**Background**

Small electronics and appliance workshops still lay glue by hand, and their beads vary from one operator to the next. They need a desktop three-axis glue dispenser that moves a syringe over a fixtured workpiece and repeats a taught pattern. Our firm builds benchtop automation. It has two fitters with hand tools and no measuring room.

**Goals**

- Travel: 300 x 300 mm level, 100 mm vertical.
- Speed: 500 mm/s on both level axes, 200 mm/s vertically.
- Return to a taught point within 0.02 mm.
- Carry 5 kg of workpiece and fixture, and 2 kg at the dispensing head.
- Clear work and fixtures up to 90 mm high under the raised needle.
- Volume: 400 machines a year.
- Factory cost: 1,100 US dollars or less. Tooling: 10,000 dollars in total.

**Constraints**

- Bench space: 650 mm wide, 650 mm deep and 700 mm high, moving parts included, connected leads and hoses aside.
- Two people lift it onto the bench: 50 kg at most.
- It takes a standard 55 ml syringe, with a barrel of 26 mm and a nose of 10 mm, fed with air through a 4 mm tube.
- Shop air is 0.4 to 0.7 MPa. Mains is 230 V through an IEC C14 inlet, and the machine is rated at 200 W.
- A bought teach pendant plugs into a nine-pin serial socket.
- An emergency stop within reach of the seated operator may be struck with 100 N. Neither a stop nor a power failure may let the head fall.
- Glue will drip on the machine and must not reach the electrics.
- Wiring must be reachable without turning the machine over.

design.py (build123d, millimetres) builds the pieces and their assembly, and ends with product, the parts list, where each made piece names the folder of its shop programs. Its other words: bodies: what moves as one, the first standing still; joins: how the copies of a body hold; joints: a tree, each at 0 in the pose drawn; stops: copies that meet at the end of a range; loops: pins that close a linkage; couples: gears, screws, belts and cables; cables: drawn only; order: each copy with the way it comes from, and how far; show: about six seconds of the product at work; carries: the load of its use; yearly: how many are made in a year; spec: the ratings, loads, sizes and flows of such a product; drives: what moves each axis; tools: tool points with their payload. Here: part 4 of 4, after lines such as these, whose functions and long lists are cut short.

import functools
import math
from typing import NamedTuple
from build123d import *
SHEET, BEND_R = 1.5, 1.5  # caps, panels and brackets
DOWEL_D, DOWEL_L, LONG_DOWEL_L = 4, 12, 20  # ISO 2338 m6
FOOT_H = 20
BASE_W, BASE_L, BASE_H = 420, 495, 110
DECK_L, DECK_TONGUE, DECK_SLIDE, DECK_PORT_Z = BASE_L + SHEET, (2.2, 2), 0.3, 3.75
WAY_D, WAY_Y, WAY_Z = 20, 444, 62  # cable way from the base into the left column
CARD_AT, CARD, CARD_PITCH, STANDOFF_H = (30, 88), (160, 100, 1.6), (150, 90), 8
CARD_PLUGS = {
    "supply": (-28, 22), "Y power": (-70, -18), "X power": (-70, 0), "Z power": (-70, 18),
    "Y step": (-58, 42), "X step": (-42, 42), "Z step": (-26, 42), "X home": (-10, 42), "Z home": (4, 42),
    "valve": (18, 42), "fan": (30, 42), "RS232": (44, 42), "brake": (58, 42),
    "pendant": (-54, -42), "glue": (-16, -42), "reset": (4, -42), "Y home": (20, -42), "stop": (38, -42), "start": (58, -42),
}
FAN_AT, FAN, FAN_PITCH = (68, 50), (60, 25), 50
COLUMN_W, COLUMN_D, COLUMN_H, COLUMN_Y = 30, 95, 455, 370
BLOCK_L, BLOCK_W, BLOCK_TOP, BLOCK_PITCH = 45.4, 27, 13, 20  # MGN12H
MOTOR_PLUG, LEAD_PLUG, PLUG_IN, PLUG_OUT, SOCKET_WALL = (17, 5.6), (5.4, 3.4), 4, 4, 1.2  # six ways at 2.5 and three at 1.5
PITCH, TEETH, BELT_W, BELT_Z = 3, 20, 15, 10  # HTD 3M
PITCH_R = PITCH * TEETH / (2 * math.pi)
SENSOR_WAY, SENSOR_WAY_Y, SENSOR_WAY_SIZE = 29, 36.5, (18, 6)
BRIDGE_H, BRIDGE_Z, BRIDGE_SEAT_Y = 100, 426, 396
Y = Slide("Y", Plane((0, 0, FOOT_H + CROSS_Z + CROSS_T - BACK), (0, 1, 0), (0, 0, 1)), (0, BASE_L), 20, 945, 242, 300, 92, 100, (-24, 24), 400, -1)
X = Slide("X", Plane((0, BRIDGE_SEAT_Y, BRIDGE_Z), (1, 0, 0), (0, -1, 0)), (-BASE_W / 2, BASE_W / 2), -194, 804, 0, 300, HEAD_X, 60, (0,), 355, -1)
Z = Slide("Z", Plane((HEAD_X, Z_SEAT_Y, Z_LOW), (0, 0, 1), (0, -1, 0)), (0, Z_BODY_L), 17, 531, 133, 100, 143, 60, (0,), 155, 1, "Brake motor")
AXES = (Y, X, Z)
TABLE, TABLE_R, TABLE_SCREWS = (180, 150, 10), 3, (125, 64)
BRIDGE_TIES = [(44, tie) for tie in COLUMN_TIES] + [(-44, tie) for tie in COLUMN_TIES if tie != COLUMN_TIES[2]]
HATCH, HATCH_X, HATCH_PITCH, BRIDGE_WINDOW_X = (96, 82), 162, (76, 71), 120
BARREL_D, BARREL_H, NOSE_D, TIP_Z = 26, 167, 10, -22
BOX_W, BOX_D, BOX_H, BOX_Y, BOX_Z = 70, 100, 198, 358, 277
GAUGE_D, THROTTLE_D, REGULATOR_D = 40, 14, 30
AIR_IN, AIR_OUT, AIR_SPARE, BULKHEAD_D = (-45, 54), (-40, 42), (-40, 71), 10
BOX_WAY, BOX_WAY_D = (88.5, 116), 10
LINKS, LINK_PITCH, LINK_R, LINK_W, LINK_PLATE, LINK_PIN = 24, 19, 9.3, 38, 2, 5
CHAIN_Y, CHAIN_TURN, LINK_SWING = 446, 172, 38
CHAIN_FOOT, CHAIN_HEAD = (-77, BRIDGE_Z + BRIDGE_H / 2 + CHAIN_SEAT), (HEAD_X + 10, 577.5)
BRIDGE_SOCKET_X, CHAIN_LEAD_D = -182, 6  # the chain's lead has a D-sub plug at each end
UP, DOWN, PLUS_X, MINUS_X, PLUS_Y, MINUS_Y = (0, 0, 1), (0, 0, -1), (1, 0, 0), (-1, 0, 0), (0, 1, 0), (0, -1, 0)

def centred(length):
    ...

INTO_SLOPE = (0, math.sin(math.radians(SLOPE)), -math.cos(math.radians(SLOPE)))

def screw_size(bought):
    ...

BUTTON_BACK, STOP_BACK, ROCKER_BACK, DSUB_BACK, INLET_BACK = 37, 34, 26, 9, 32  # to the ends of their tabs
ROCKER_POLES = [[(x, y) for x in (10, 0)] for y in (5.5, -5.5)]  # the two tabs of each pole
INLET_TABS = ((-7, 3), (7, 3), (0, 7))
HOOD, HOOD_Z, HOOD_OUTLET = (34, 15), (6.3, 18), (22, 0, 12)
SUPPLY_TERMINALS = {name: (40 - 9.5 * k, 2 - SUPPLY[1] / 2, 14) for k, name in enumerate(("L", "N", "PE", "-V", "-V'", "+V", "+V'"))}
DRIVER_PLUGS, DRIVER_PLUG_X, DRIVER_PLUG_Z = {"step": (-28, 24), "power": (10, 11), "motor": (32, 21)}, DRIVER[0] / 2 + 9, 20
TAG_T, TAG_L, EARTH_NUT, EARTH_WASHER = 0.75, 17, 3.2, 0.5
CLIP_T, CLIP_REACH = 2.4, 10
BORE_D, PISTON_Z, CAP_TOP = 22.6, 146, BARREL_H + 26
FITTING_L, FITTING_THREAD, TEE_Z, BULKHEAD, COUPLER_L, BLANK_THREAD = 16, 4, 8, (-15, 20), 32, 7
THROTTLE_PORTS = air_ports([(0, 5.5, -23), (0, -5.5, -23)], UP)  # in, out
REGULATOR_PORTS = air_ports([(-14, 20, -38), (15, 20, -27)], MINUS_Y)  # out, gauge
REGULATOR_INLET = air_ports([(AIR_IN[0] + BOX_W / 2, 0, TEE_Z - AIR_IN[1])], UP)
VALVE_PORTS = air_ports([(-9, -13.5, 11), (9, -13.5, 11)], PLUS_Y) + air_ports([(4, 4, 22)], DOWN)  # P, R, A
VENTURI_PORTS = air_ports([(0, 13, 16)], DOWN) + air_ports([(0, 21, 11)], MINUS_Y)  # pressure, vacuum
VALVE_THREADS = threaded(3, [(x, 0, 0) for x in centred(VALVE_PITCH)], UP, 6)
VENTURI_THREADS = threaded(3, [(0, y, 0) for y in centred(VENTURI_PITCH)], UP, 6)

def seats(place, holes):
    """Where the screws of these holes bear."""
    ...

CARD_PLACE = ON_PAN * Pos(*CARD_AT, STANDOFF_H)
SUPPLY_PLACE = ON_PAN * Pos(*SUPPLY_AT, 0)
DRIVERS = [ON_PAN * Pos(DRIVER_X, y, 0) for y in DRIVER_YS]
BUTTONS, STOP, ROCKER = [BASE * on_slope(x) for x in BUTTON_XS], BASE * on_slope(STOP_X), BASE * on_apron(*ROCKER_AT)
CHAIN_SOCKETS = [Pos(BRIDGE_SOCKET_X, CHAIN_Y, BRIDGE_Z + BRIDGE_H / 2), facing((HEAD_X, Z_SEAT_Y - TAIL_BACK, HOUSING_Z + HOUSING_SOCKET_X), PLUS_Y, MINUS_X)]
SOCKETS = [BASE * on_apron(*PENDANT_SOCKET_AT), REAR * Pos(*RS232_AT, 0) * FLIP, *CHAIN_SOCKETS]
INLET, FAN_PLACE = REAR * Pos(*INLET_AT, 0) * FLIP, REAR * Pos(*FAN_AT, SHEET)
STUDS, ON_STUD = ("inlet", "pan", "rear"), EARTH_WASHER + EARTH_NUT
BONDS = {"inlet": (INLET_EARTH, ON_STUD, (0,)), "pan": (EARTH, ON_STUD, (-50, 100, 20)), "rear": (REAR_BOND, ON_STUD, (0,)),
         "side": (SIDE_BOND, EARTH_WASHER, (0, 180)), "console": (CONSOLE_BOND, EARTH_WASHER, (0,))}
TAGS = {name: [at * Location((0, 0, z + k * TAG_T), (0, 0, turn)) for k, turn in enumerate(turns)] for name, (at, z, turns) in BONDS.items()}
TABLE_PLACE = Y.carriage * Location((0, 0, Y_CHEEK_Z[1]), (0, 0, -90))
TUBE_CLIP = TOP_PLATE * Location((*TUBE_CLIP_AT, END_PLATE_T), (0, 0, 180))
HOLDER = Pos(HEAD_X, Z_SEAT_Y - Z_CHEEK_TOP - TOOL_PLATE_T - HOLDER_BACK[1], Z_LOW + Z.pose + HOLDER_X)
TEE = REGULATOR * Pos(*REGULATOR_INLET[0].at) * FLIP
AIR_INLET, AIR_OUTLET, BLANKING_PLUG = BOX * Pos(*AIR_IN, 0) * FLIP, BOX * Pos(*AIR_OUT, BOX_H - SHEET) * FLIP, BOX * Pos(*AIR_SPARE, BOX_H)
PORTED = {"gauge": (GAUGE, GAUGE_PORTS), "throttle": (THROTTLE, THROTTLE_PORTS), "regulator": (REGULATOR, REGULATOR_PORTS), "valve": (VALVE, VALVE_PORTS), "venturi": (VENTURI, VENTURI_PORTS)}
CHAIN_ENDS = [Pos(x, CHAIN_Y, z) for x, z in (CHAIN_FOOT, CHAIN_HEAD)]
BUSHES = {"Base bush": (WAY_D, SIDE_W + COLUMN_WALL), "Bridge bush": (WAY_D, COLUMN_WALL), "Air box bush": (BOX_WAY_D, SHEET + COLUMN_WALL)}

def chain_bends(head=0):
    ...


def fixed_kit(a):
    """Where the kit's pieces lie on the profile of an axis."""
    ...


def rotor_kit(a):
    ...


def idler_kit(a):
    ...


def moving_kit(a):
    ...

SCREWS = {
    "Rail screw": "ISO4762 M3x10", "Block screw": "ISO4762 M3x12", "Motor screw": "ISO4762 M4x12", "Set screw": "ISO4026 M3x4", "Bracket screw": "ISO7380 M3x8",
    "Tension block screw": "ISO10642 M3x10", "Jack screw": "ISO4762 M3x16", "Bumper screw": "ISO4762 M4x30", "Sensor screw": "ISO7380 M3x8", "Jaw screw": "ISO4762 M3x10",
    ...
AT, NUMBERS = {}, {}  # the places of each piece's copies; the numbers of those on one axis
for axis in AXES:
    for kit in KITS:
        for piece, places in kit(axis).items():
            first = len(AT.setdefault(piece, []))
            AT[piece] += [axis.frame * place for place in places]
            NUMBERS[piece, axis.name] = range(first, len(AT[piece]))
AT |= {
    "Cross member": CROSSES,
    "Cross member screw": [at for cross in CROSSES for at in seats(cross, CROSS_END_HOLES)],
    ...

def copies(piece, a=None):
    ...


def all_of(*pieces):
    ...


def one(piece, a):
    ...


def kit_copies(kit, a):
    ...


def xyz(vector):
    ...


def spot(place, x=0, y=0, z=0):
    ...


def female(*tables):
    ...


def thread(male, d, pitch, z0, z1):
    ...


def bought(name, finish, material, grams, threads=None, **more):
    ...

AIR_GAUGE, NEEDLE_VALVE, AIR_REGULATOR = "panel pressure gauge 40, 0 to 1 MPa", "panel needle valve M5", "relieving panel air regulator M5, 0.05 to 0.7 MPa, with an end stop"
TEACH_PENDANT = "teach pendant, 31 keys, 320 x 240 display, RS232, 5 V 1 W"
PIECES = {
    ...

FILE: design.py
    "Gauge nut": bought("fixing ring M40 x 1", "black plastic", "PA6", 3, thread(False, GAUGE_D, 1, 0, 5)),
    "Throttle": bought(NEEDLE_VALVE, "nickel", "brass C360", 60, female(THROTTLE_PORTS) + thread(True, THROTTLE_D, 1, -SHEET, 5)),
    "Throttle knob": bought(NEEDLE_VALVE, "#77705c nickel", "brass C360", 10),
    "Throttle nut": bought("panel nut M14 x 1", "#77705c nickel", "brass C360", 1.7, thread(False, THROTTLE_D, 1, 0, 3)),
    "Regulator": bought(AIR_REGULATOR, "grey paint", "zinc", 170, female(REGULATOR_PORTS, REGULATOR_INLET) + thread(True, REGULATOR_D, 1.5, -SHEET, 8)),
    "Regulator knob": bought(AIR_REGULATOR, "#1848c8 plastic", "acetal (POM)", 12),
    "Regulator nut": bought("fixing ring M30 x 1.5", "#1848c8 plastic", "acetal (POM)", 4, thread(False, REGULATOR_D, 1.5, 0, 8)),
    "Valve": bought("direct-acting solenoid valve 3/2, vacuum to 0.7 MPa, M5, 24 V 3 W", "black paint", "aluminium 6061-T6", 110, female(VALVE_PORTS, VALVE_THREADS)),
    "Venturi": bought("vacuum ejector M5 with silencer", "aluminium", "aluminium 6061-T6", 28, female(VENTURI_PORTS, VENTURI_THREADS)),
    "Air fitting": bought("push-in fitting M5, tube 4", "nickel", "brass C360", 5, thread(True, 5, 0.8, 0, -FITTING_THREAD)),
    "Air tee": bought("push-in tee M5, tube 4", "black plastic", "PBT-GF30", 6, thread(True, 5, 0.8, 0, -FITTING_THREAD)),
    "Bulkhead": bought("push-in bulkhead union, tube 4", "brass", "brass C360", 18, thread(True, BULKHEAD_D, 1, 0, BULKHEAD[0] + 3)),
    "Air inlet": bought("bulkhead quick coupler, tube 4", "brass", "brass C360", 32, thread(True, BULKHEAD_D, 1, 0, BULKHEAD[0] + 3)),
    "Blanking plug": bought("collared blanking plug M10 x 1", "brass", "brass C360", 13, thread(True, BULKHEAD_D, 1, 0, -BLANK_THREAD)),
    "Bulkhead nut": bought("panel nut M10 x 1", "brass", "brass C360", 1.7, thread(False, BULKHEAD_D, 1, 0, 3)),
    "Pendant back": bought(TEACH_PENDANT, "#f07810 plastic", "ABS", 150),
    "Pendant face": bought(TEACH_PENDANT, "#34342e plastic", "ABS", 150),
    "Pendant keys": bought(TEACH_PENDANT, "#6f9fd8 plastic", "silicone", 9),
    "Pendant display": bought(TEACH_PENDANT, "#6b6a5c plastic", "PC", 4),
    "Pendant plug": bought(TEACH_PENDANT, "#555550 steel", "steel DC01", 3),
}

CARRIER, MOVED = {"Y": "frame", "X": "frame", "Z": "carriage"}, {"Y": "table", "X": "carriage", "Z": "slide"}
SYRINGE_SET = all_of("Barrel", "Piston", "Tip", "Air cap")
BODIES = {
    "frame": [],
    "table": kit_copies(moving_kit, Y) + all_of("Table", "Table screw"),
    "carriage": kit_copies(moving_kit, X) + kit_copies(fixed_kit, Z) + copies("Lock nut")[:2] + ["Socket shell-4", "Socket insert-4", "Socket jack-7", "Socket jack-8", "Chain lead plug-2"] + all_of(
        "Z body", "Head screw", "Head dowel", "Brake", "Z top plate", "Top plate screw", "Z bottom plate", "Bottom plate screw", "Z cover", "Z cover screw", "Motor housing", "Housing screw",
        "Housing floor", "Floor screw", "Chain bracket", "Chain bracket screw", "Chain head", "Chain head screw", "Tube clip", "Tube clip screw"),
    "slide": kit_copies(moving_kit, Z) + SYRINGE_SET + all_of("Tool plate", "Tool plate screw", "Spare tool screw", "Syringe holder", "Holder screw", "Thumbscrew"),
    **{f"{a.name} rotor": kit_copies(rotor_kit, a) for a in AXES},
    **{f"{a.name} idler": kit_copies(idler_kit, a) for a in AXES},
    **{f"link {k + 1}": [link] for k, link in enumerate(copies("Chain link"))},
}
JOINS = [
    *[[pin, bracket, "press"] for pin, bracket in zip(copies("Idler pin"), copies("Idler bracket"))],
    *[[dowel, f"Cross member-{k}", "press"] for piece in ("Cross member dowel", "Bed dowel") for dowel, k in zip(copies(piece), (1, 1, 3, 3))],
    *[[dowel, f"{hand} column-1", "press"] for dowel, hand in zip(copies("Column dowel"), ("Right", "Right", "Left", "Left"))],
    *[[dowel, "X saddle-1", "press"] for dowel in copies("Head dowel")],
    *[[one("Motor plug", a), one(a.stepper, a), "press"] for a in AXES],
    *[[plug, unit, "press"] for plug, unit in zip(copies("Lead plug"), all_of("Home sensor", "Valve"))],
    *[[plug, shell, "press"] for plug, shell in zip(copies("Chain lead plug"), copies("Socket shell")[2:])],
    *[[bumper, post, "snap"] for bumper, post in zip(copies("Bumper"), copies("Stop post"))],
    *[[insert, shell, "press"] for insert, shell in zip(copies("Socket insert"), copies("Socket shell"))],
    ["Regulator knob-1", "Regulator-1", "press"], ["Throttle knob-1", "Throttle-1", "press"], ["Gauge dial-1", "Gauge-1", "press"], ["Gauge hand-1", "Gauge-1", "press"],
    *[[clip, pin, "snap"] for clip, pin in zip(copies("E-clip"), copies("Idler pin"))],
    *[[nut, "Pan-1", "press"] for nut in copies("Clinch nut")],
    *[[nut, "Air box lid-1", "press"] for nut in copies("Lid nut")],
    *[[plug, "Right column-1" if at.position.X > 0 else "Left column-1", "snap"] for plug, at in zip(copies("Plug"), AT["Plug"])],
    *[[f"{bush}-1", "Left column-1", "snap"] for bush in BUSHES],
    ["Rocker housing-1", "Console-1", "snap"],
    ["Pendant back-1", "Deck-1", "rests"],
]
JOINTS = [
    *[{"name": a.name, "type": "slide", "on": CARRIER[a.name], "moves": MOVED[a.name], "at": xyz(spot(a.carriage, z=BLOCK_TOP)), "axis": xyz(a.plane.x_dir), "range": a.range} for a in AXES],
    *[{"name": f"{a.name} {wheel}", "type": "hinge", "on": CARRIER[a.name], "moves": f"{a.name} {wheel}", "at": xyz(spot(a.frame, x, z=BELT_Z)), "axis": xyz(-a.plane.z_dir)}
      for a in AXES for wheel, x in (("rotor", a.motor), ("idler", a.idler))],
    *[{"name": f"chain {k + 1}", "type": "hinge", "on": f"link {k}" if k else "frame", "moves": f"link {k + 1}", "at": xyz(at.position), "axis": list(MINUS_Y), "limp": True,
       "range": [round(-1 - bend, 2), round(LINK_SWING - bend, 2)]} for k, (at, bend) in enumerate(zip(AT["Chain link"], chain_bends()))],
]


def put(what, way, travel):
    return {"put": what if isinstance(what, list) else [what], "from": xyz(way), "travel": travel}


def drive(piece, a=None, pick=slice(None), travel=None):
    """Steps that put in the copies of a screw, nut or fitting, each along its own axis."""
    ways = {}
    for copy in copies(piece, a)[pick]:
        at = AT[piece][int(copy.rsplit("-", 1)[1]) - 1]
        ways.setdefault(tuple(xyz(at.z_axis.direction)), []).append(copy)
    return [put(group, way, travel or screw_size(SCREWS[piece])[2] + 30) for way, group in ways.items()]


def aside(name, steps, way, travel):
    return [{"group": name, "steps": steps}, put("@" + name, way, travel)]


def begin(*what):
    return {"put": list(what)}


def drive_steps(a):
    """Rails, motor, idler, belt and sensor of one axis."""
    along, across, out = a.plane.x_dir, a.plane.y_dir, a.plane.z_dir
    motor = [one(a.stepper, a), one(f"{a.stepper} shaft", a)] + copies("Brake") * (a is Z)
    return [
        put(copies(f"{a.name} rail"), out, 40), *drive("Rail screw", a),
        *aside(f"{a.name} motor", [begin(*motor), put(one("Pulley", a), out, 25), *drive("Set screw", a)], -out, 100),
        *drive("Motor screw", a, travel=70),
        put(one("Tension block", a), out, 40), *drive("Tension block screw", a), *drive("Jack screw", a, travel=20),
        # The endless belt is clamped on the bench and passes the pulley's flange slack; the idler goes into its loop before the bracket is screwed down
        {"group": f"{a.name} belt set", "steps": [begin(f"{a.name} belt-1"), {"put": copies("Belt jaw", a), "path": [xyz(-2 * across), xyz(30 * out)]},
                                                  put(one("Belt keeper", a), across, 10), *drive("Clamp screw", a)]},
        put(f"@{a.name} belt set", out, 40),
        *aside(f"{a.name} tensioner", [begin(one("Idler bracket", a)), put(one("Idler pin", a), out, 10), put([one("Idler", a), one("Idler sleeve", a)], out, 25),
                                       put(one("E-clip", a), -along, 15)], out, 40),
        *drive("Bracket screw", a),
        put(copies("Guide block", a), -along, a.pose - a.ends[0] + 60),
        *[step for post, bumper in zip(copies("Stop post", a), copies("Bumper", a)) for step in aside(f"{post} set", [begin(post), put(bumper, out, 12)], out, 30)],
        *drive("Bumper screw", a), put(one("Home sensor", a), out, 30), *drive("Sensor screw", a),
    ]


def saddle_steps(a, *more):
    return [*aside(f"{a.name} saddle set", [begin(f"{a.name} saddle-1"), put(one("Flag", a), a.plane.x_dir * a.home, 10), *drive("Flag screw", a), *more], a.plane.z_dir, 50),
            *drive("Block screw", a), *drive("Jaw screw", a)]


def plugged(a):
    return [*drive("Motor plug", a, travel=PLUG_IN + 2), {"put": copies("Lead plug", a), "path": [xyz(-a.plane.x_dir * a.home * (PLUG_IN + 1)), xyz(a.plane.z_dir * 50)]}]


def socket_steps(k):
    return [put([f"Socket shell-{k + 1}", f"Socket insert-{k + 1}"], SOCKETS[k].z_axis.direction, 15), *drive("Socket jack", pick=slice(2 * k, 2 * k + 2), travel=10)]


def fitted(unit):
    """Steps that screw the fittings into an air part."""
    names = list(PORTED)
    first = sum(len(PORTED[name][1]) for name in names[:names.index(unit)])
    return drive("Air fitting", pick=slice(first, first + len(PORTED[unit][1])), travel=8)


def swung_in(name, steps, back):
    """An air part goes in through the open side, then onto its wall."""
    return [{"group": name, "steps": steps}, {"put": ["@" + name], "path": [[0, back, 0], [-BOX_W, 0, 0]]}]


def earthed(name):
    """Steps that stack the toothed washer and the ring terminals on an earth point; on a stud they lie between two nuts, each on a toothed washer."""
    k, way = list(BONDS).index(name), BONDS[name][0].z_axis.direction
    first = sum(len(tags) for tags in list(TAGS.values())[:k])
    stack = copies("Ring terminal")[first:first + len(TAGS[name])]
    if name in STUDS:
        stack = [f"Earth nut-{2 * k + 1}", *stack, f"Toothed washer-{len(BONDS) + k + 1}", f"Earth nut-{2 * k + 2}"]
    return [put(copy, way, 20) for copy in (f"Toothed washer-{k + 1}", *stack)]


OFF_SLOPE, FIRST, SECOND = -Vector(INTO_SLOPE), slice(0, 2), slice(2, 4)
# The base is wired from above; its decks slide in when all leads are plugged.
ORDER = [
    begin("Right side-1"), put(copies("Cross member"), UP, 40), put("Left side-1", MINUS_X, 30), *drive("Cross member dowel", travel=50), *drive("Cross member screw"),
    *earthed("side"), *drive("Bond screw", pick=slice(1)), put(copies("Slot nut"), PLUS_Y, 150),
    *aside("front", [
        begin("Console-1"), *[put([button, cap], OFF_SLOPE, 45) for button, cap in zip(copies("Button"), copies("Button cap"))], put(all_of("Stop", "Stop head"), OFF_SLOPE, 40),
        {"put": all_of("Button nut", "Stop nut"), "path": [xyz(-OFF_SLOPE * 35), [0, 0, -6], [0, 50, 0]]},
        put(all_of("Rocker housing", "Rocker"), MINUS_Y, 30), *socket_steps(0),
        put("Console cap-1", PLUS_X, 10), put("Console cap-2", MINUS_X, 10), *drive("Console cap screw"), *earthed("console"), *drive("Bond screw", pick=slice(1, 2))], MINUS_Y, 30),
    *drive("Console screw"),
    *aside("electrics", [
        begin("Pan-1"), put(copies("Clinch nut"), UP, 5), *drive("Standoff", travel=8), put("Motion card-1", UP, 10), *drive("Card screw"),
        *[put([driver, plugs], UP, 10) for driver, plugs in zip(copies("Driver"), copies("Driver plugs"))], *drive("Driver screw"), put("Supply-1", UP, 10), *drive("Supply screw"),
        *drive("Earth screw"), *earthed("inlet"), *earthed("pan")], DOWN, 60),
    *drive("Pan screw"), put(copies("Foot"), DOWN, 10), *drive("Foot screw"),
    *aside("rear", [begin("Rear panel-1"), put("Fan-1", MINUS_Y, 10), *drive("Fan screw"), *drive("Fan nut", travel=12),
                    put("Inlet-1", PLUS_Y, 40), *drive("Inlet screw"), *drive("Lock nut", pick=SECOND, travel=8), *drive("Bond stud"), *earthed("rear"),
                    *socket_steps(1), *drive("Jack nut", travel=12)], PLUS_Y, 45),
    *drive("Toothed washer", pick=slice(len(BONDS) + len(STUDS), None), travel=10), *drive("Rear panel screw"),
    *aside("Y unit", [begin("Y bed-1"), *drive_steps(Y), *plugged(Y), *saddle_steps(Y)], UP, 90), *drive("Bed dowel", travel=40), *drive("Bed screw"),
    put("Y cover-1", UP, 30), put(all_of("Y end plate", "Y rear plate"), UP, 40), *drive("Y end screw"), put("Table-1", UP, 20), *drive("Table screw"),
    *aside("left post", [begin("Left column-1"), *drive("Column dowel", pick=SECOND, travel=DOWEL_L)], MINUS_X, 20), *drive("Column bolt", pick=slice(4, 8)),
    {"put": ["Base bush-1"], "path": [[60, 0, 0], [0, 0, 100]]}, put("Bridge bush-1", PLUS_X, 10),
    *aside("X unit", [begin("Bridge-1"), *drive_steps(X), *saddle_steps(X, *drive("Head dowel", travel=DOWEL_L)), *drive("Bridge top screw"),
                      put("Chain foot-1", UP, 10), *drive("Chain foot screw"), *socket_steps(2)], PLUS_X, 20),
    *drive("Bridge screw", pick=slice(len(BRIDGE_TIES), None)),
    *aside("right post", [begin("Right column-1"), *drive("Column dowel", pick=FIRST, travel=DOWEL_L)], PLUS_X, 20), *drive("Column bolt", pick=slice(4)),
    *drive("Bridge screw", pick=slice(len(BRIDGE_TIES))), *drive("Column stop screw"), *drive("Plug", travel=10), put(copies("Column cap"), UP, 10), *drive("Column cap screw"),
    *plugged(X), put("Motor hatch-1", PLUS_Y, 10), *drive("Hatch screw"), put("X cover-1", MINUS_Y, 40), *drive("X cover screw"),
    *aside("Z unit", [
        begin("Z body-1"), *drive_steps(Z), put("Z bottom plate-1", DOWN, 10), *drive("Bottom plate screw"),
        *aside("Z top", [begin("Z top plate-1"), put("Motor housing-1", DOWN, 10), *drive("Housing screw"), put("Chain bracket-1", PLUS_Y, 10),
                         *drive("Chain bracket screw"), put("Chain head-1", UP, 30), *drive("Chain head screw"), *drive("Lock nut", pick=FIRST, travel=8),
                         put("Tube clip-1", UP, 10), *drive("Tube clip screw")], UP, 100),
        *drive("Top plate screw"), *socket_steps(3), *plugged(Z), put("Housing floor-1", DOWN, 10), *drive("Floor screw")], MINUS_Y, 130),
    *drive("Head screw"), *saddle_steps(Z), put("Z cover-1", MINUS_Y, 20), *drive("Z cover screw"),
    put("Tool plate-1", MINUS_Y, 20), *drive("Tool plate screw"), *drive("Spare tool screw"),
    *[{"put": [link], "in_place": "threaded"} for link in copies("Chain link")],  # it comes as one length, which snaps into its two ends
    *drive("Chain lead plug", travel=10),
    put("Air box-1", MINUS_X, 20), *drive("Air box screw", travel=BOX_W + 10), put("Air box bush-1", MINUS_X, BOX_W + 10),
    *swung_in("regulator set", [begin("Regulator-1", "Regulator knob-1"), put("Air tee-1", PLUS_Y, 8), *fitted("regulator")], 37), put("Regulator nut-1", MINUS_Y, 40),
    *swung_in("throttle set", [begin("Throttle-1", "Throttle knob-1"), *fitted("throttle")], 21), put("Throttle nut-1", MINUS_Y, 25),
    put(all_of("Gauge", "Gauge dial", "Gauge hand"), MINUS_Y, 45), {"put": ["Gauge nut-1"], "path": [[0, 38, 0], [-BOX_W, 0, 0]]}, *fitted("gauge"),
    *swung_in("valve set", [begin("Valve-1"), *fitted("valve"), put("Lead plug-4", DOWN, PLUG_IN + 2)], -1), *swung_in("venturi set", [begin("Venturi-1"), *fitted("venturi")], -1), *drive("Air part screw"),
    put(all_of("Air inlet", "Bulkhead"), DOWN, 20), put("Blanking plug-1", UP, 10), *drive("Bulkhead nut", travel=15),
    *aside("lid", [begin("Air box lid-1"), *drive("Lid nut", travel=5)], MINUS_X, 30), *drive("Lid screw"),
    put(copies("Deck"), PLUS_Y, DECK_L + 10), put(copies("Deck cap"), PLUS_Y, 10), *drive("Deck cap screw"),
    put("Syringe holder-1", MINUS_Y, 20), *drive("Holder screw"), put(SYRINGE_SET, UP, 110), *drive("Thumbscrew", travel=20),
    {"put": all_of("Pendant back", "Pendant face", "Pendant keys", "Pendant display", "Pendant plug"), "path": [[0, 0, 3], [0, -20, 0], [150, 0, 0]]},
]


def run(body, d, *corners):
    """Points of a cable of diameter d along straight runs, with a bend of three and a half diameters at each corner."""
    points = [Vector(corner) for corner in corners]
    ways = [(b - a).normalized() for a, b in zip(points, points[1:])]
    through = [(points[0], ways[0])]
    for corner, before, after in zip(points[1:], ways, ways[1:]):
        reach = 3.5 * d * math.tan(math.radians(before.get_angle(after)) / 2)
        through += [(corner - before * reach, before), (corner + after * reach, after)]
    through.append((points[-1], ways[-1]))
    return [[body, xyz(at), xyz(way)] for k, (at, way) in enumerate(through) if not k or (at - through[k - 1][0]).length > 0.3]


def cable(d, finish, *parts):
    return {"d": d, "finish": finish, "through": [point for part in parts for point in part]}


def lead(d, finish, *corners):
    return cable(d, finish, run("frame", d, *corners))


def card_plug(name):
    return spot(CARD_PLACE, *CARD_PLUGS[name], CARD[2] + 7)


def level(point, z):
    return point.X, point.Y, z


def mains_cables():
    supply = {name: spot(SUPPLY_PLACE, *at) for name, at in SUPPLY_TERMINALS.items()}
    live, neutral, earth = (spot(INLET, x, y, -INLET_BACK) for x, y in INLET_TABS)
    cables = []
    for name, colour, start, pole, lane, z, turn in (("L", "brown plastic", live, ROCKER_POLES[0], 168, 62, (-8, -22)), ("N", "blue plastic", neutral, ROCKER_POLES[1], 163, 57, (-9, -20))):
        end = supply[name]
        feed, switched = ([(tab.X, 10, z), (tab.X, turn[0], z), (tab.X, turn[1], tab.Z), tab] for tab in (spot(ROCKER, x, y, -ROCKER_BACK) for x, y in pole))
        cables.append(lead(2.4, colour, start, (start.X, 445, start.Z), (lane, 415, start.Z), (lane, 45, start.Z), *feed))
        cables.append(lead(2.4, colour, end, (end.X, 150, end.Z), (switched[0][0], 60, z), *switched[1:]))

    def out_of(tag, reach):
        return spot(tag, TAG_L, 0, 2.1), spot(tag, TAG_L + reach, 0, 2.1)

    from_inlet, to_supply, to_rear, to_side = (out_of(tag, reach) for tag, reach in zip(TAGS["inlet"] + TAGS["pan"], (15, 14, 14, 9)))
    side_in, side_out, rear, console = (out_of(tag, reach) for tag, reach in zip(TAGS["side"] + TAGS["rear"] + TAGS["console"], (22, 330, 11, 35)))
    x, y, end = to_supply[1].X + 2, to_supply[1].Y, supply["PE"]
    earths = [(earth, (earth.X, 450, earth.Z), level(from_inlet[1], earth.Z), *from_inlet[::-1]),
              (*to_supply, (x, y, 60), (x, 175, 62), (end.X, 175, 62), (end.X, 175, end.Z), end),
              (*to_rear, *rear[::-1]), (*to_side, level(to_side[1], side_in[1].Z - 14), *side_in[::-1]),
              (*side_out, (console[1].X, 30, console[1].Z), *console[::-1])]
    return cables + [
        *[lead(2.4, "#8fb020 plastic", *corners) for corners in earths],
        *[lead(2.6, colour, supply[name], (supply[name].X, 175, supply[name].Z), (at.X, 150, 66), level(at, 66), at)
          for name, colour, at in (("+V", "red plastic", card_plug("supply") - Vector(2, 0, 0)), ("-V", "black plastic", card_plug("supply") + Vector(2, 0, 0)))],
    ]


def driver_plug(a, name):
    return spot(DRIVERS[AXES.index(a)], DRIVER_PLUG_X, DRIVER_PLUGS[name][0], DRIVER_PLUG_Z)


def control_cables():
    cables = []
    for k, a in enumerate(AXES):
        for name, d, z in (("step", 3.5, 68), ("power", 4, 84 - 5 * k)):
            start, end = card_plug(f"{a.name} {name}"), driver_plug(a, name)
            cables.append(lead(d, "grey plastic" if name == "step" else "red plastic", start, level(start, z), (start.X + 3, end.Y, z), (start.X + 3, end.Y, end.Z), end))
    for name, place, back, d in (*zip(("glue", "reset", "start"), BUTTONS, [BUTTON_BACK] * 3, [3] * 3), ("stop", STOP, STOP_BACK, 4)):
        bend, end = spot(place, z=-back - 14), card_plug(name)
        cables.append(lead(d, "grey plastic", spot(place, z=-back), bend, (bend.X, 8, bend.Z), level(end, bend.Z), end))
    start, end = spot(SOCKETS[0], z=-DSUB_BACK), card_plug("pendant")
    cables.append(lead(4, "grey plastic", start, (start.X, -34, start.Z), (start.X, -10, 62), (start.X, end.Y, 62), level(end, 62), end))
    start, end = spot(SOCKETS[1], z=-DSUB_BACK), card_plug("RS232")
    cables.append(lead(3, "grey plastic", start, (start.X, 472, start.Z), (-60, 420, 96), (end.X, 300, 96), level(end, 96), end))
    start, end = spot(FAN_PLACE, -15, -27.5, FAN[1]), card_plug("fan")
    return cables + [lead(1.5, colour, *[Vector(p) + Vector(x, 0, 0) for p in (start, (start.X, 450, start.Z), (end.X, 425, 58), level(end, 58), end)])
                     for colour, x in (("red plastic", -1.25), ("black plastic", 1.25))]


def plug_end(piece, k):
    return spot(AT[piece][k], z=PLUG_IN + PLUG_OUT)


def sensor_lead(a):
    """From a home sensor's plug through the slot beside it."""
    start = plug_end("Lead plug", AXES.index(a))
    return [start, start - a.plane.x_dir * a.home * 3.5, spot(a.frame, a.sensor - a.home * 34, a.home * SENSOR_WAY_Y, -13.5)]


def up_the_column(dx, dy, dz, top):
    """From the base through the left side and up the column."""
    x, y, z = -BASE_W / 2 - COLUMN_W / 2 + dx, WAY_Y + dy, FOOT_H + WAY_Z + dz
    return (-150, y, z), (x, y, z), (x, y, top)


def chain_lead():
    """Nine cores for the Z motor, its brake and its sensor. It lies in the drag chain, and is changed by its two plugs."""
    start, end = (spot(socket, *HOOD_OUTLET) for socket in CHAIN_SOCKETS)
    (x, z), loop = CHAIN_HEAD, end.X - 4 * CHAIN_LEAD_D
    links = [[f"link {k + 1}", xyz(spot(at, LINK_PITCH / 2)), xyz(at.x_axis.direction)] for k, at in enumerate(AT["Chain link"])]
    foot = CHAIN_ENDS[0].position
    on_bridge, on_flange = foot - Vector(51, 0, 6), foot - Vector(29, 0, 3)
    return cable(CHAIN_LEAD_D, "black rubber", [["frame", xyz(at), list(PLUS_X)] for at in (start, on_bridge, on_flange, foot)], links,
                 run("carriage", CHAIN_LEAD_D, (x, CHAIN_Y, z), (loop, CHAIN_Y, z), (loop, end.Y, end.Z), end))


def axis_cables():
    motor = {a.name: plug_end("Motor plug", k) for k, a in enumerate(AXES)}
    y_out, x_out, z_out = (driver_plug(a, "motor") for a in AXES)
    plug = {name: card_plug(name) for name in ("Y home", "X home", "Z home", "valve", "brake")}
    y_sensor, x_sensor, z_sensor = map(sensor_lead, AXES)
    coil, to_box = plug_end("Lead plug", len(AXES)), BOX_Z + BOX_WAY[1] + 1.5
    head, sensor_pins = (spot(CHAIN_SOCKETS[1], x, z=-DSUB_BACK) for x in (-2, 6))

    def to_the_socket(x, dy, dz):
        pins = spot(CHAIN_SOCKETS[0], x, WAY_Y + dy - CHAIN_Y, -DSUB_BACK)
        return level(pins, BRIDGE_Z + dz), pins

    return [
        lead(5, "black rubber", y_out, (0, y_out.Y, y_out.Z), (0, 320, motor["Y"].Z), motor["Y"]),
        lead(5, "black rubber", x_out, (-15, x_out.Y, x_out.Z), (-15, x_out.Y, 80), (-15, 400, 80), *up_the_column(0, -3, -2, BRIDGE_Z - 2), (60, WAY_Y - 3, BRIDGE_Z - 2),
             (BRIDGE_WINDOW_X, motor["X"].Y, BRIDGE_Z), motor["X"]),
        lead(5, "black rubber", z_out, (-34, z_out.Y, z_out.Z), (-34, z_out.Y, 80), *up_the_column(0, 2.2, -2, BRIDGE_Z + 1), *to_the_socket(4, 2.2, 1)),
        lead(3, "black rubber", plug["brake"], level(plug["brake"], 100), (plug["brake"].X, 380, 100), *up_the_column(1, 6.4, 2, BRIDGE_Z + 2), *to_the_socket(-6, 6.4, 2)),
        lead(2, "black rubber", plug["Y home"], level(plug["Y home"], 85), (y_sensor[-1].X, y_sensor[-1].Y + 20, 85), *y_sensor[::-1]),
        lead(2, "black rubber", plug["X home"], level(plug["X home"], 90), (plug["X home"].X, 380, 90), *up_the_column(2, -6.6, 2, BRIDGE_Z - 2), (-185, WAY_Y - 6.6, BRIDGE_Z - 2),
             (-150, 435, 400), (-150, 419.5, x_sensor[-1].Z), *x_sensor[::-1]),
        lead(2, "black rubber", plug["Z home"], level(plug["Z home"], 92), (plug["Z home"].X, 380, 92), *up_the_column(-2, -6.6, -2, BRIDGE_Z + 3),
             (-200, WAY_Y - 6.6, BRIDGE_Z + 3), *to_the_socket(-1, -1.5, 8)),
        lead(3, "black rubber", plug["valve"], level(plug["valve"], 88), (plug["valve"].X, 380, 88), (-100, WAY_Y + 12, 88), *up_the_column(-5, 6.4, -2.5, to_box - 60),
             (-BASE_W / 2 - COLUMN_W / 2 - 5, coil.Y, to_box), level(coil, to_box), coil),
        chain_lead(),
        cable(4, "black rubber", [["carriage", xyz(head), list(MINUS_Y)], ["carriage", xyz(motor["Z"] + Vector(0, 14, -14)), list(MINUS_Y)], ["carriage", xyz(motor["Z"]), list(UP)]]),
        cable(2, "black rubber", run("carriage", 2, sensor_pins, (sensor_pins.X, z_sensor[-1].Y + 5, sensor_pins.Z), (sensor_pins.X - 12, z_sensor[-1].Y + 5, z_sensor[-1].Z - 16),
                                     (z_sensor[-1].X, z_sensor[-1].Y + 2, z_sensor[-1].Z - 16), *z_sensor[::-1])),
    ]


def air_tubes():
    """Inlet -> tee -> regulator -> gauge and valve; tee -> throttle -> venturi, whose vacuum the valve passes to the syringe between shots."""
    (gauge,), (throttle_in, throttle_out), (regulated, to_gauge), (pressure, vent, outlet), (drive_, vacuum) = ([at * Pos(0, 0, FITTING_L) for at in seats(*unit)] for unit in PORTED.values())
    tee_low, tee_high = sorted((spot(TEE, y=y, z=TEE_Z) for y in centred(2 * FITTING_L)), key=lambda p: p.Z)
    hose, inside = spot(AIR_INLET, z=COUPLER_L), spot(AIR_INLET, z=BULKHEAD[0])
    below, above = spot(AIR_OUTLET, z=BULKHEAD[1]), spot(AIR_OUTLET, z=BULKHEAD[0])
    clip, cap = spot(TUBE_CLIP, CLIP_REACH, 0, 3.3), spot(HOLDER, z=CAP_TOP)

    def between(a, lead_a, b, lead_b):
        return spot(a), spot(a, z=lead_a), spot(b, z=lead_b), spot(b)

    tubes = [(inside, tee_low), (tee_high, tee_high + Vector(0, 0, 5), spot(throttle_in, z=15), spot(throttle_in)), between(throttle_out, 6, drive_, 6), (spot(vacuum), spot(vent)),
             between(regulated, 17, pressure, 17), between(to_gauge, 18, gauge, 7), (spot(outlet), level(below, spot(outlet).Z), below)]
    return [lead(4, "#3a78d0 plastic", *corners) for corners in tubes] + [  # inside the box
        cable(4, "black plastic air hose", [["frame", xyz(hose), list(DOWN)], ["frame", [-277, 416, 195], [0.15, 0.1, -1]], ["frame", [-255, 470, 40], [0.1, 0.6, -1]], ["frame", [-245, 530, 2], list(PLUS_Y)]]),
        cable(4, "clear", [["frame", xyz(above), list(UP)], ["frame", [-258, 412, 524], [1, 0.6, 0.7]], ["frame", [-232, 450, 520], [0.2, 1, -0.8]],
                           ["frame", [-230, 486, 440], list(DOWN)], ["frame", [-210, 490, 395], list(PLUS_X)],  # slack for the X travel
                           ["carriage", [clip.X - 12, 490, 520], list(UP)], ["carriage", [clip.X - 7, 395, 595], [0.15, -1, 0.2]], ["carriage", [clip.X, 345, 600], list(MINUS_Y)],
                           ["carriage", xyz(clip + Vector(0, 6, 0)), list(MINUS_Y)], ["carriage", xyz(clip - Vector(0, 6, 0)), list(MINUS_Y)],
                           # From the clip to the cap it is 270 long, and so stays slack with the slide on its lower bumper
                           ["carriage", [-152, 215, 604], [0.15, -1, 0]], ["carriage", [-141, 190, 574], [0.3, 0, -1]],
                           ["slide", xyz(cap + Vector(5, -20, 50)), [0, 0.7, -1]], ["slide", xyz(cap), list(DOWN)]]),
    ]


def dispense():
    """The table comes under the needle, which goes down, lays a frame of glue and lifts."""
    rest, free = chain_bends(), (13, LINKS - 2)
    moves = [(38, 40, 0), (76, 80, 0), (96, 120, 0), (96, 120, -60), (134, 120, -60), (172, 120, -60), (172, 205, -60), (134, 205, -60), (96, 205, -60), (96, 120, -60), (96, 120, 0), (58, 60, 0), (29, 30, 0), (0, 0, 0)]
    return [{"move": {"X": x, "Y": y, "Z": z, **{f"chain {k + 1}": round(bend - rest[k], 3) for k, bend in enumerate(chain_bends(x)) if k not in free}}, "seconds": 0.45, "steady": True} for x, y, z in moves]


product = {
    "name": "Desktop three-axis glue dispenser",
    "yearly": 400,
    "pieces": PIECES,
    "bodies": BODIES,
    "joins": JOINS,
    "joints": JOINTS,
    "stops": [{"joint": a.name, "at": end, "between": [f"{a.name} saddle-1", bumper]} for a in AXES for end, bumper in zip(a.range, copies("Bumper", a))],
    "loops": [{"between": [f"link {LINKS}", "carriage"], "at": xyz(CHAIN_ENDS[1].position), "axis": list(PLUS_Y)}],
    "couples": [
        *[{"follows": f"{a.name} rotor", "drive": a.name, "ratio": 360 / (PITCH * TEETH), "between": [one("Pulley", a), one("Belt jaw", a)], "belt": f"{a.name} belt-1"} for a in AXES],
        *[{"follows": f"{a.name} idler", "drive": f"{a.name} rotor", "between": [one("Idler", a), one("Pulley", a)], "belt": f"{a.name} belt-1"} for a in AXES],
    ],

    # 0.6 N m at speed and 1.2 N m holding, on the pulley's pitch radius
    "drives": [{"joint": a.name, "by": [one(a.stepper, a), one(f"{a.stepper} shaft", a)], "rated": int(600 / PITCH_R), "peak": int(1200 / PITCH_R), "speed": speed, "brake": a is Z}
               for a, speed in zip(AXES, (500, 500, 200))],
    "tools": [{"on": "Tool plate-1", "at": xyz(spot(HOLDER, z=TIP_Z)), "payload_kg": 2}, {"on": "Table-1", "at": xyz(spot(TABLE_PLACE, z=TABLE[2])), "payload_kg": 5}],
    "carries": [{"on": ["Table-1"], "newtons": 49}, {"on": ["Tool plate-1"], "newtons": 20}],
    # Electrics
    # 230 V, 1 A: inlet with T3.15 A fuse -> two-pole rocker -> supply. The inlet's earth has its own stud in the pan; leads run from a second stud to the supply,
    #   the rear panel, the right side and the console, each on a toothed washer that cuts through the coat. The rear panel's screws, on toothed washers, earth
    #   the left side; the zinc caps earth the decks; cross members, Y bed and console caps are earthed by their screws, whose seats and threads are left bare.
    # 24 V, 8.3 A from the supply to the motion card, behind an 8 A fuse in a holder. Each thin lead has a resetting fuse: fan 0.1 A behind 0.3 A,
    #   three home sensors of 15 mA behind 0.2 A, the converters behind 0.5 A, and the stop circuit, 0.6 A, behind 1.1 A.
    # Stop circuit: one break contact of the emergency stop -> a relay that the reset button pulls in and that holds itself. Only through it do the Z brake (0.38 A),
    #   the valve (0.13 A) and the coils of the two power relays get 24 V; the card switches each. A stop shuts brake and valve at once, and a capacitor holds the
    #   power relays 0.1 s longer, until the brake has gripped. The stop's other contact and the three push buttons go to inputs of the card.
    # 24 V through the two power relays in series: three drivers, 2.8 A peak a phase (about 2 A from the rail each, 1 mm2 leads). The first relay charges the drivers
    #   through 11 ohms, then the second closes. The card reads that rail: it finds a welded contact before each start, and shuts the brake when the mains fails.
    # 5 V, 1 A and 3.3 V, 0.2 A from the card's converters: controller, and behind 0.5 A the step, direction and enable inputs and the pendant (RS232, front socket);
    #   PC on the rear socket.
    # Each motor has a four-core 0.5 mm2 lead from its driver. The Y leads stay in the base; those of X and Z, the brake's and the valve's climb the left column.
    #   The Z motor's, brake's and sensor's end in a socket on the bridge, and go on as the chain's lead to a socket on the motor housing. The steppers have no encoder.
    "cables": mains_cables() + control_cables() + axis_cables() + air_tubes(),
    "order": ORDER,
    "show": dispense(),
    "spec": {"grams": 40000, "volts": 230, "watts": 200, "flows": [
        {"of": "air", "bar": 7, "in": xyz(spot(HOLDER, z=CAP_TOP - 2)), "out": xyz(spot(HOLDER, z=PISTON_Z + 2)), "bore": 1.5},
        {"of": "glue", "bar": 7, "in": xyz(spot(HOLDER, z=PISTON_Z - 20)), "out": xyz(spot(HOLDER, z=TIP_Z + 1)), "bore": 0.6}]},
}
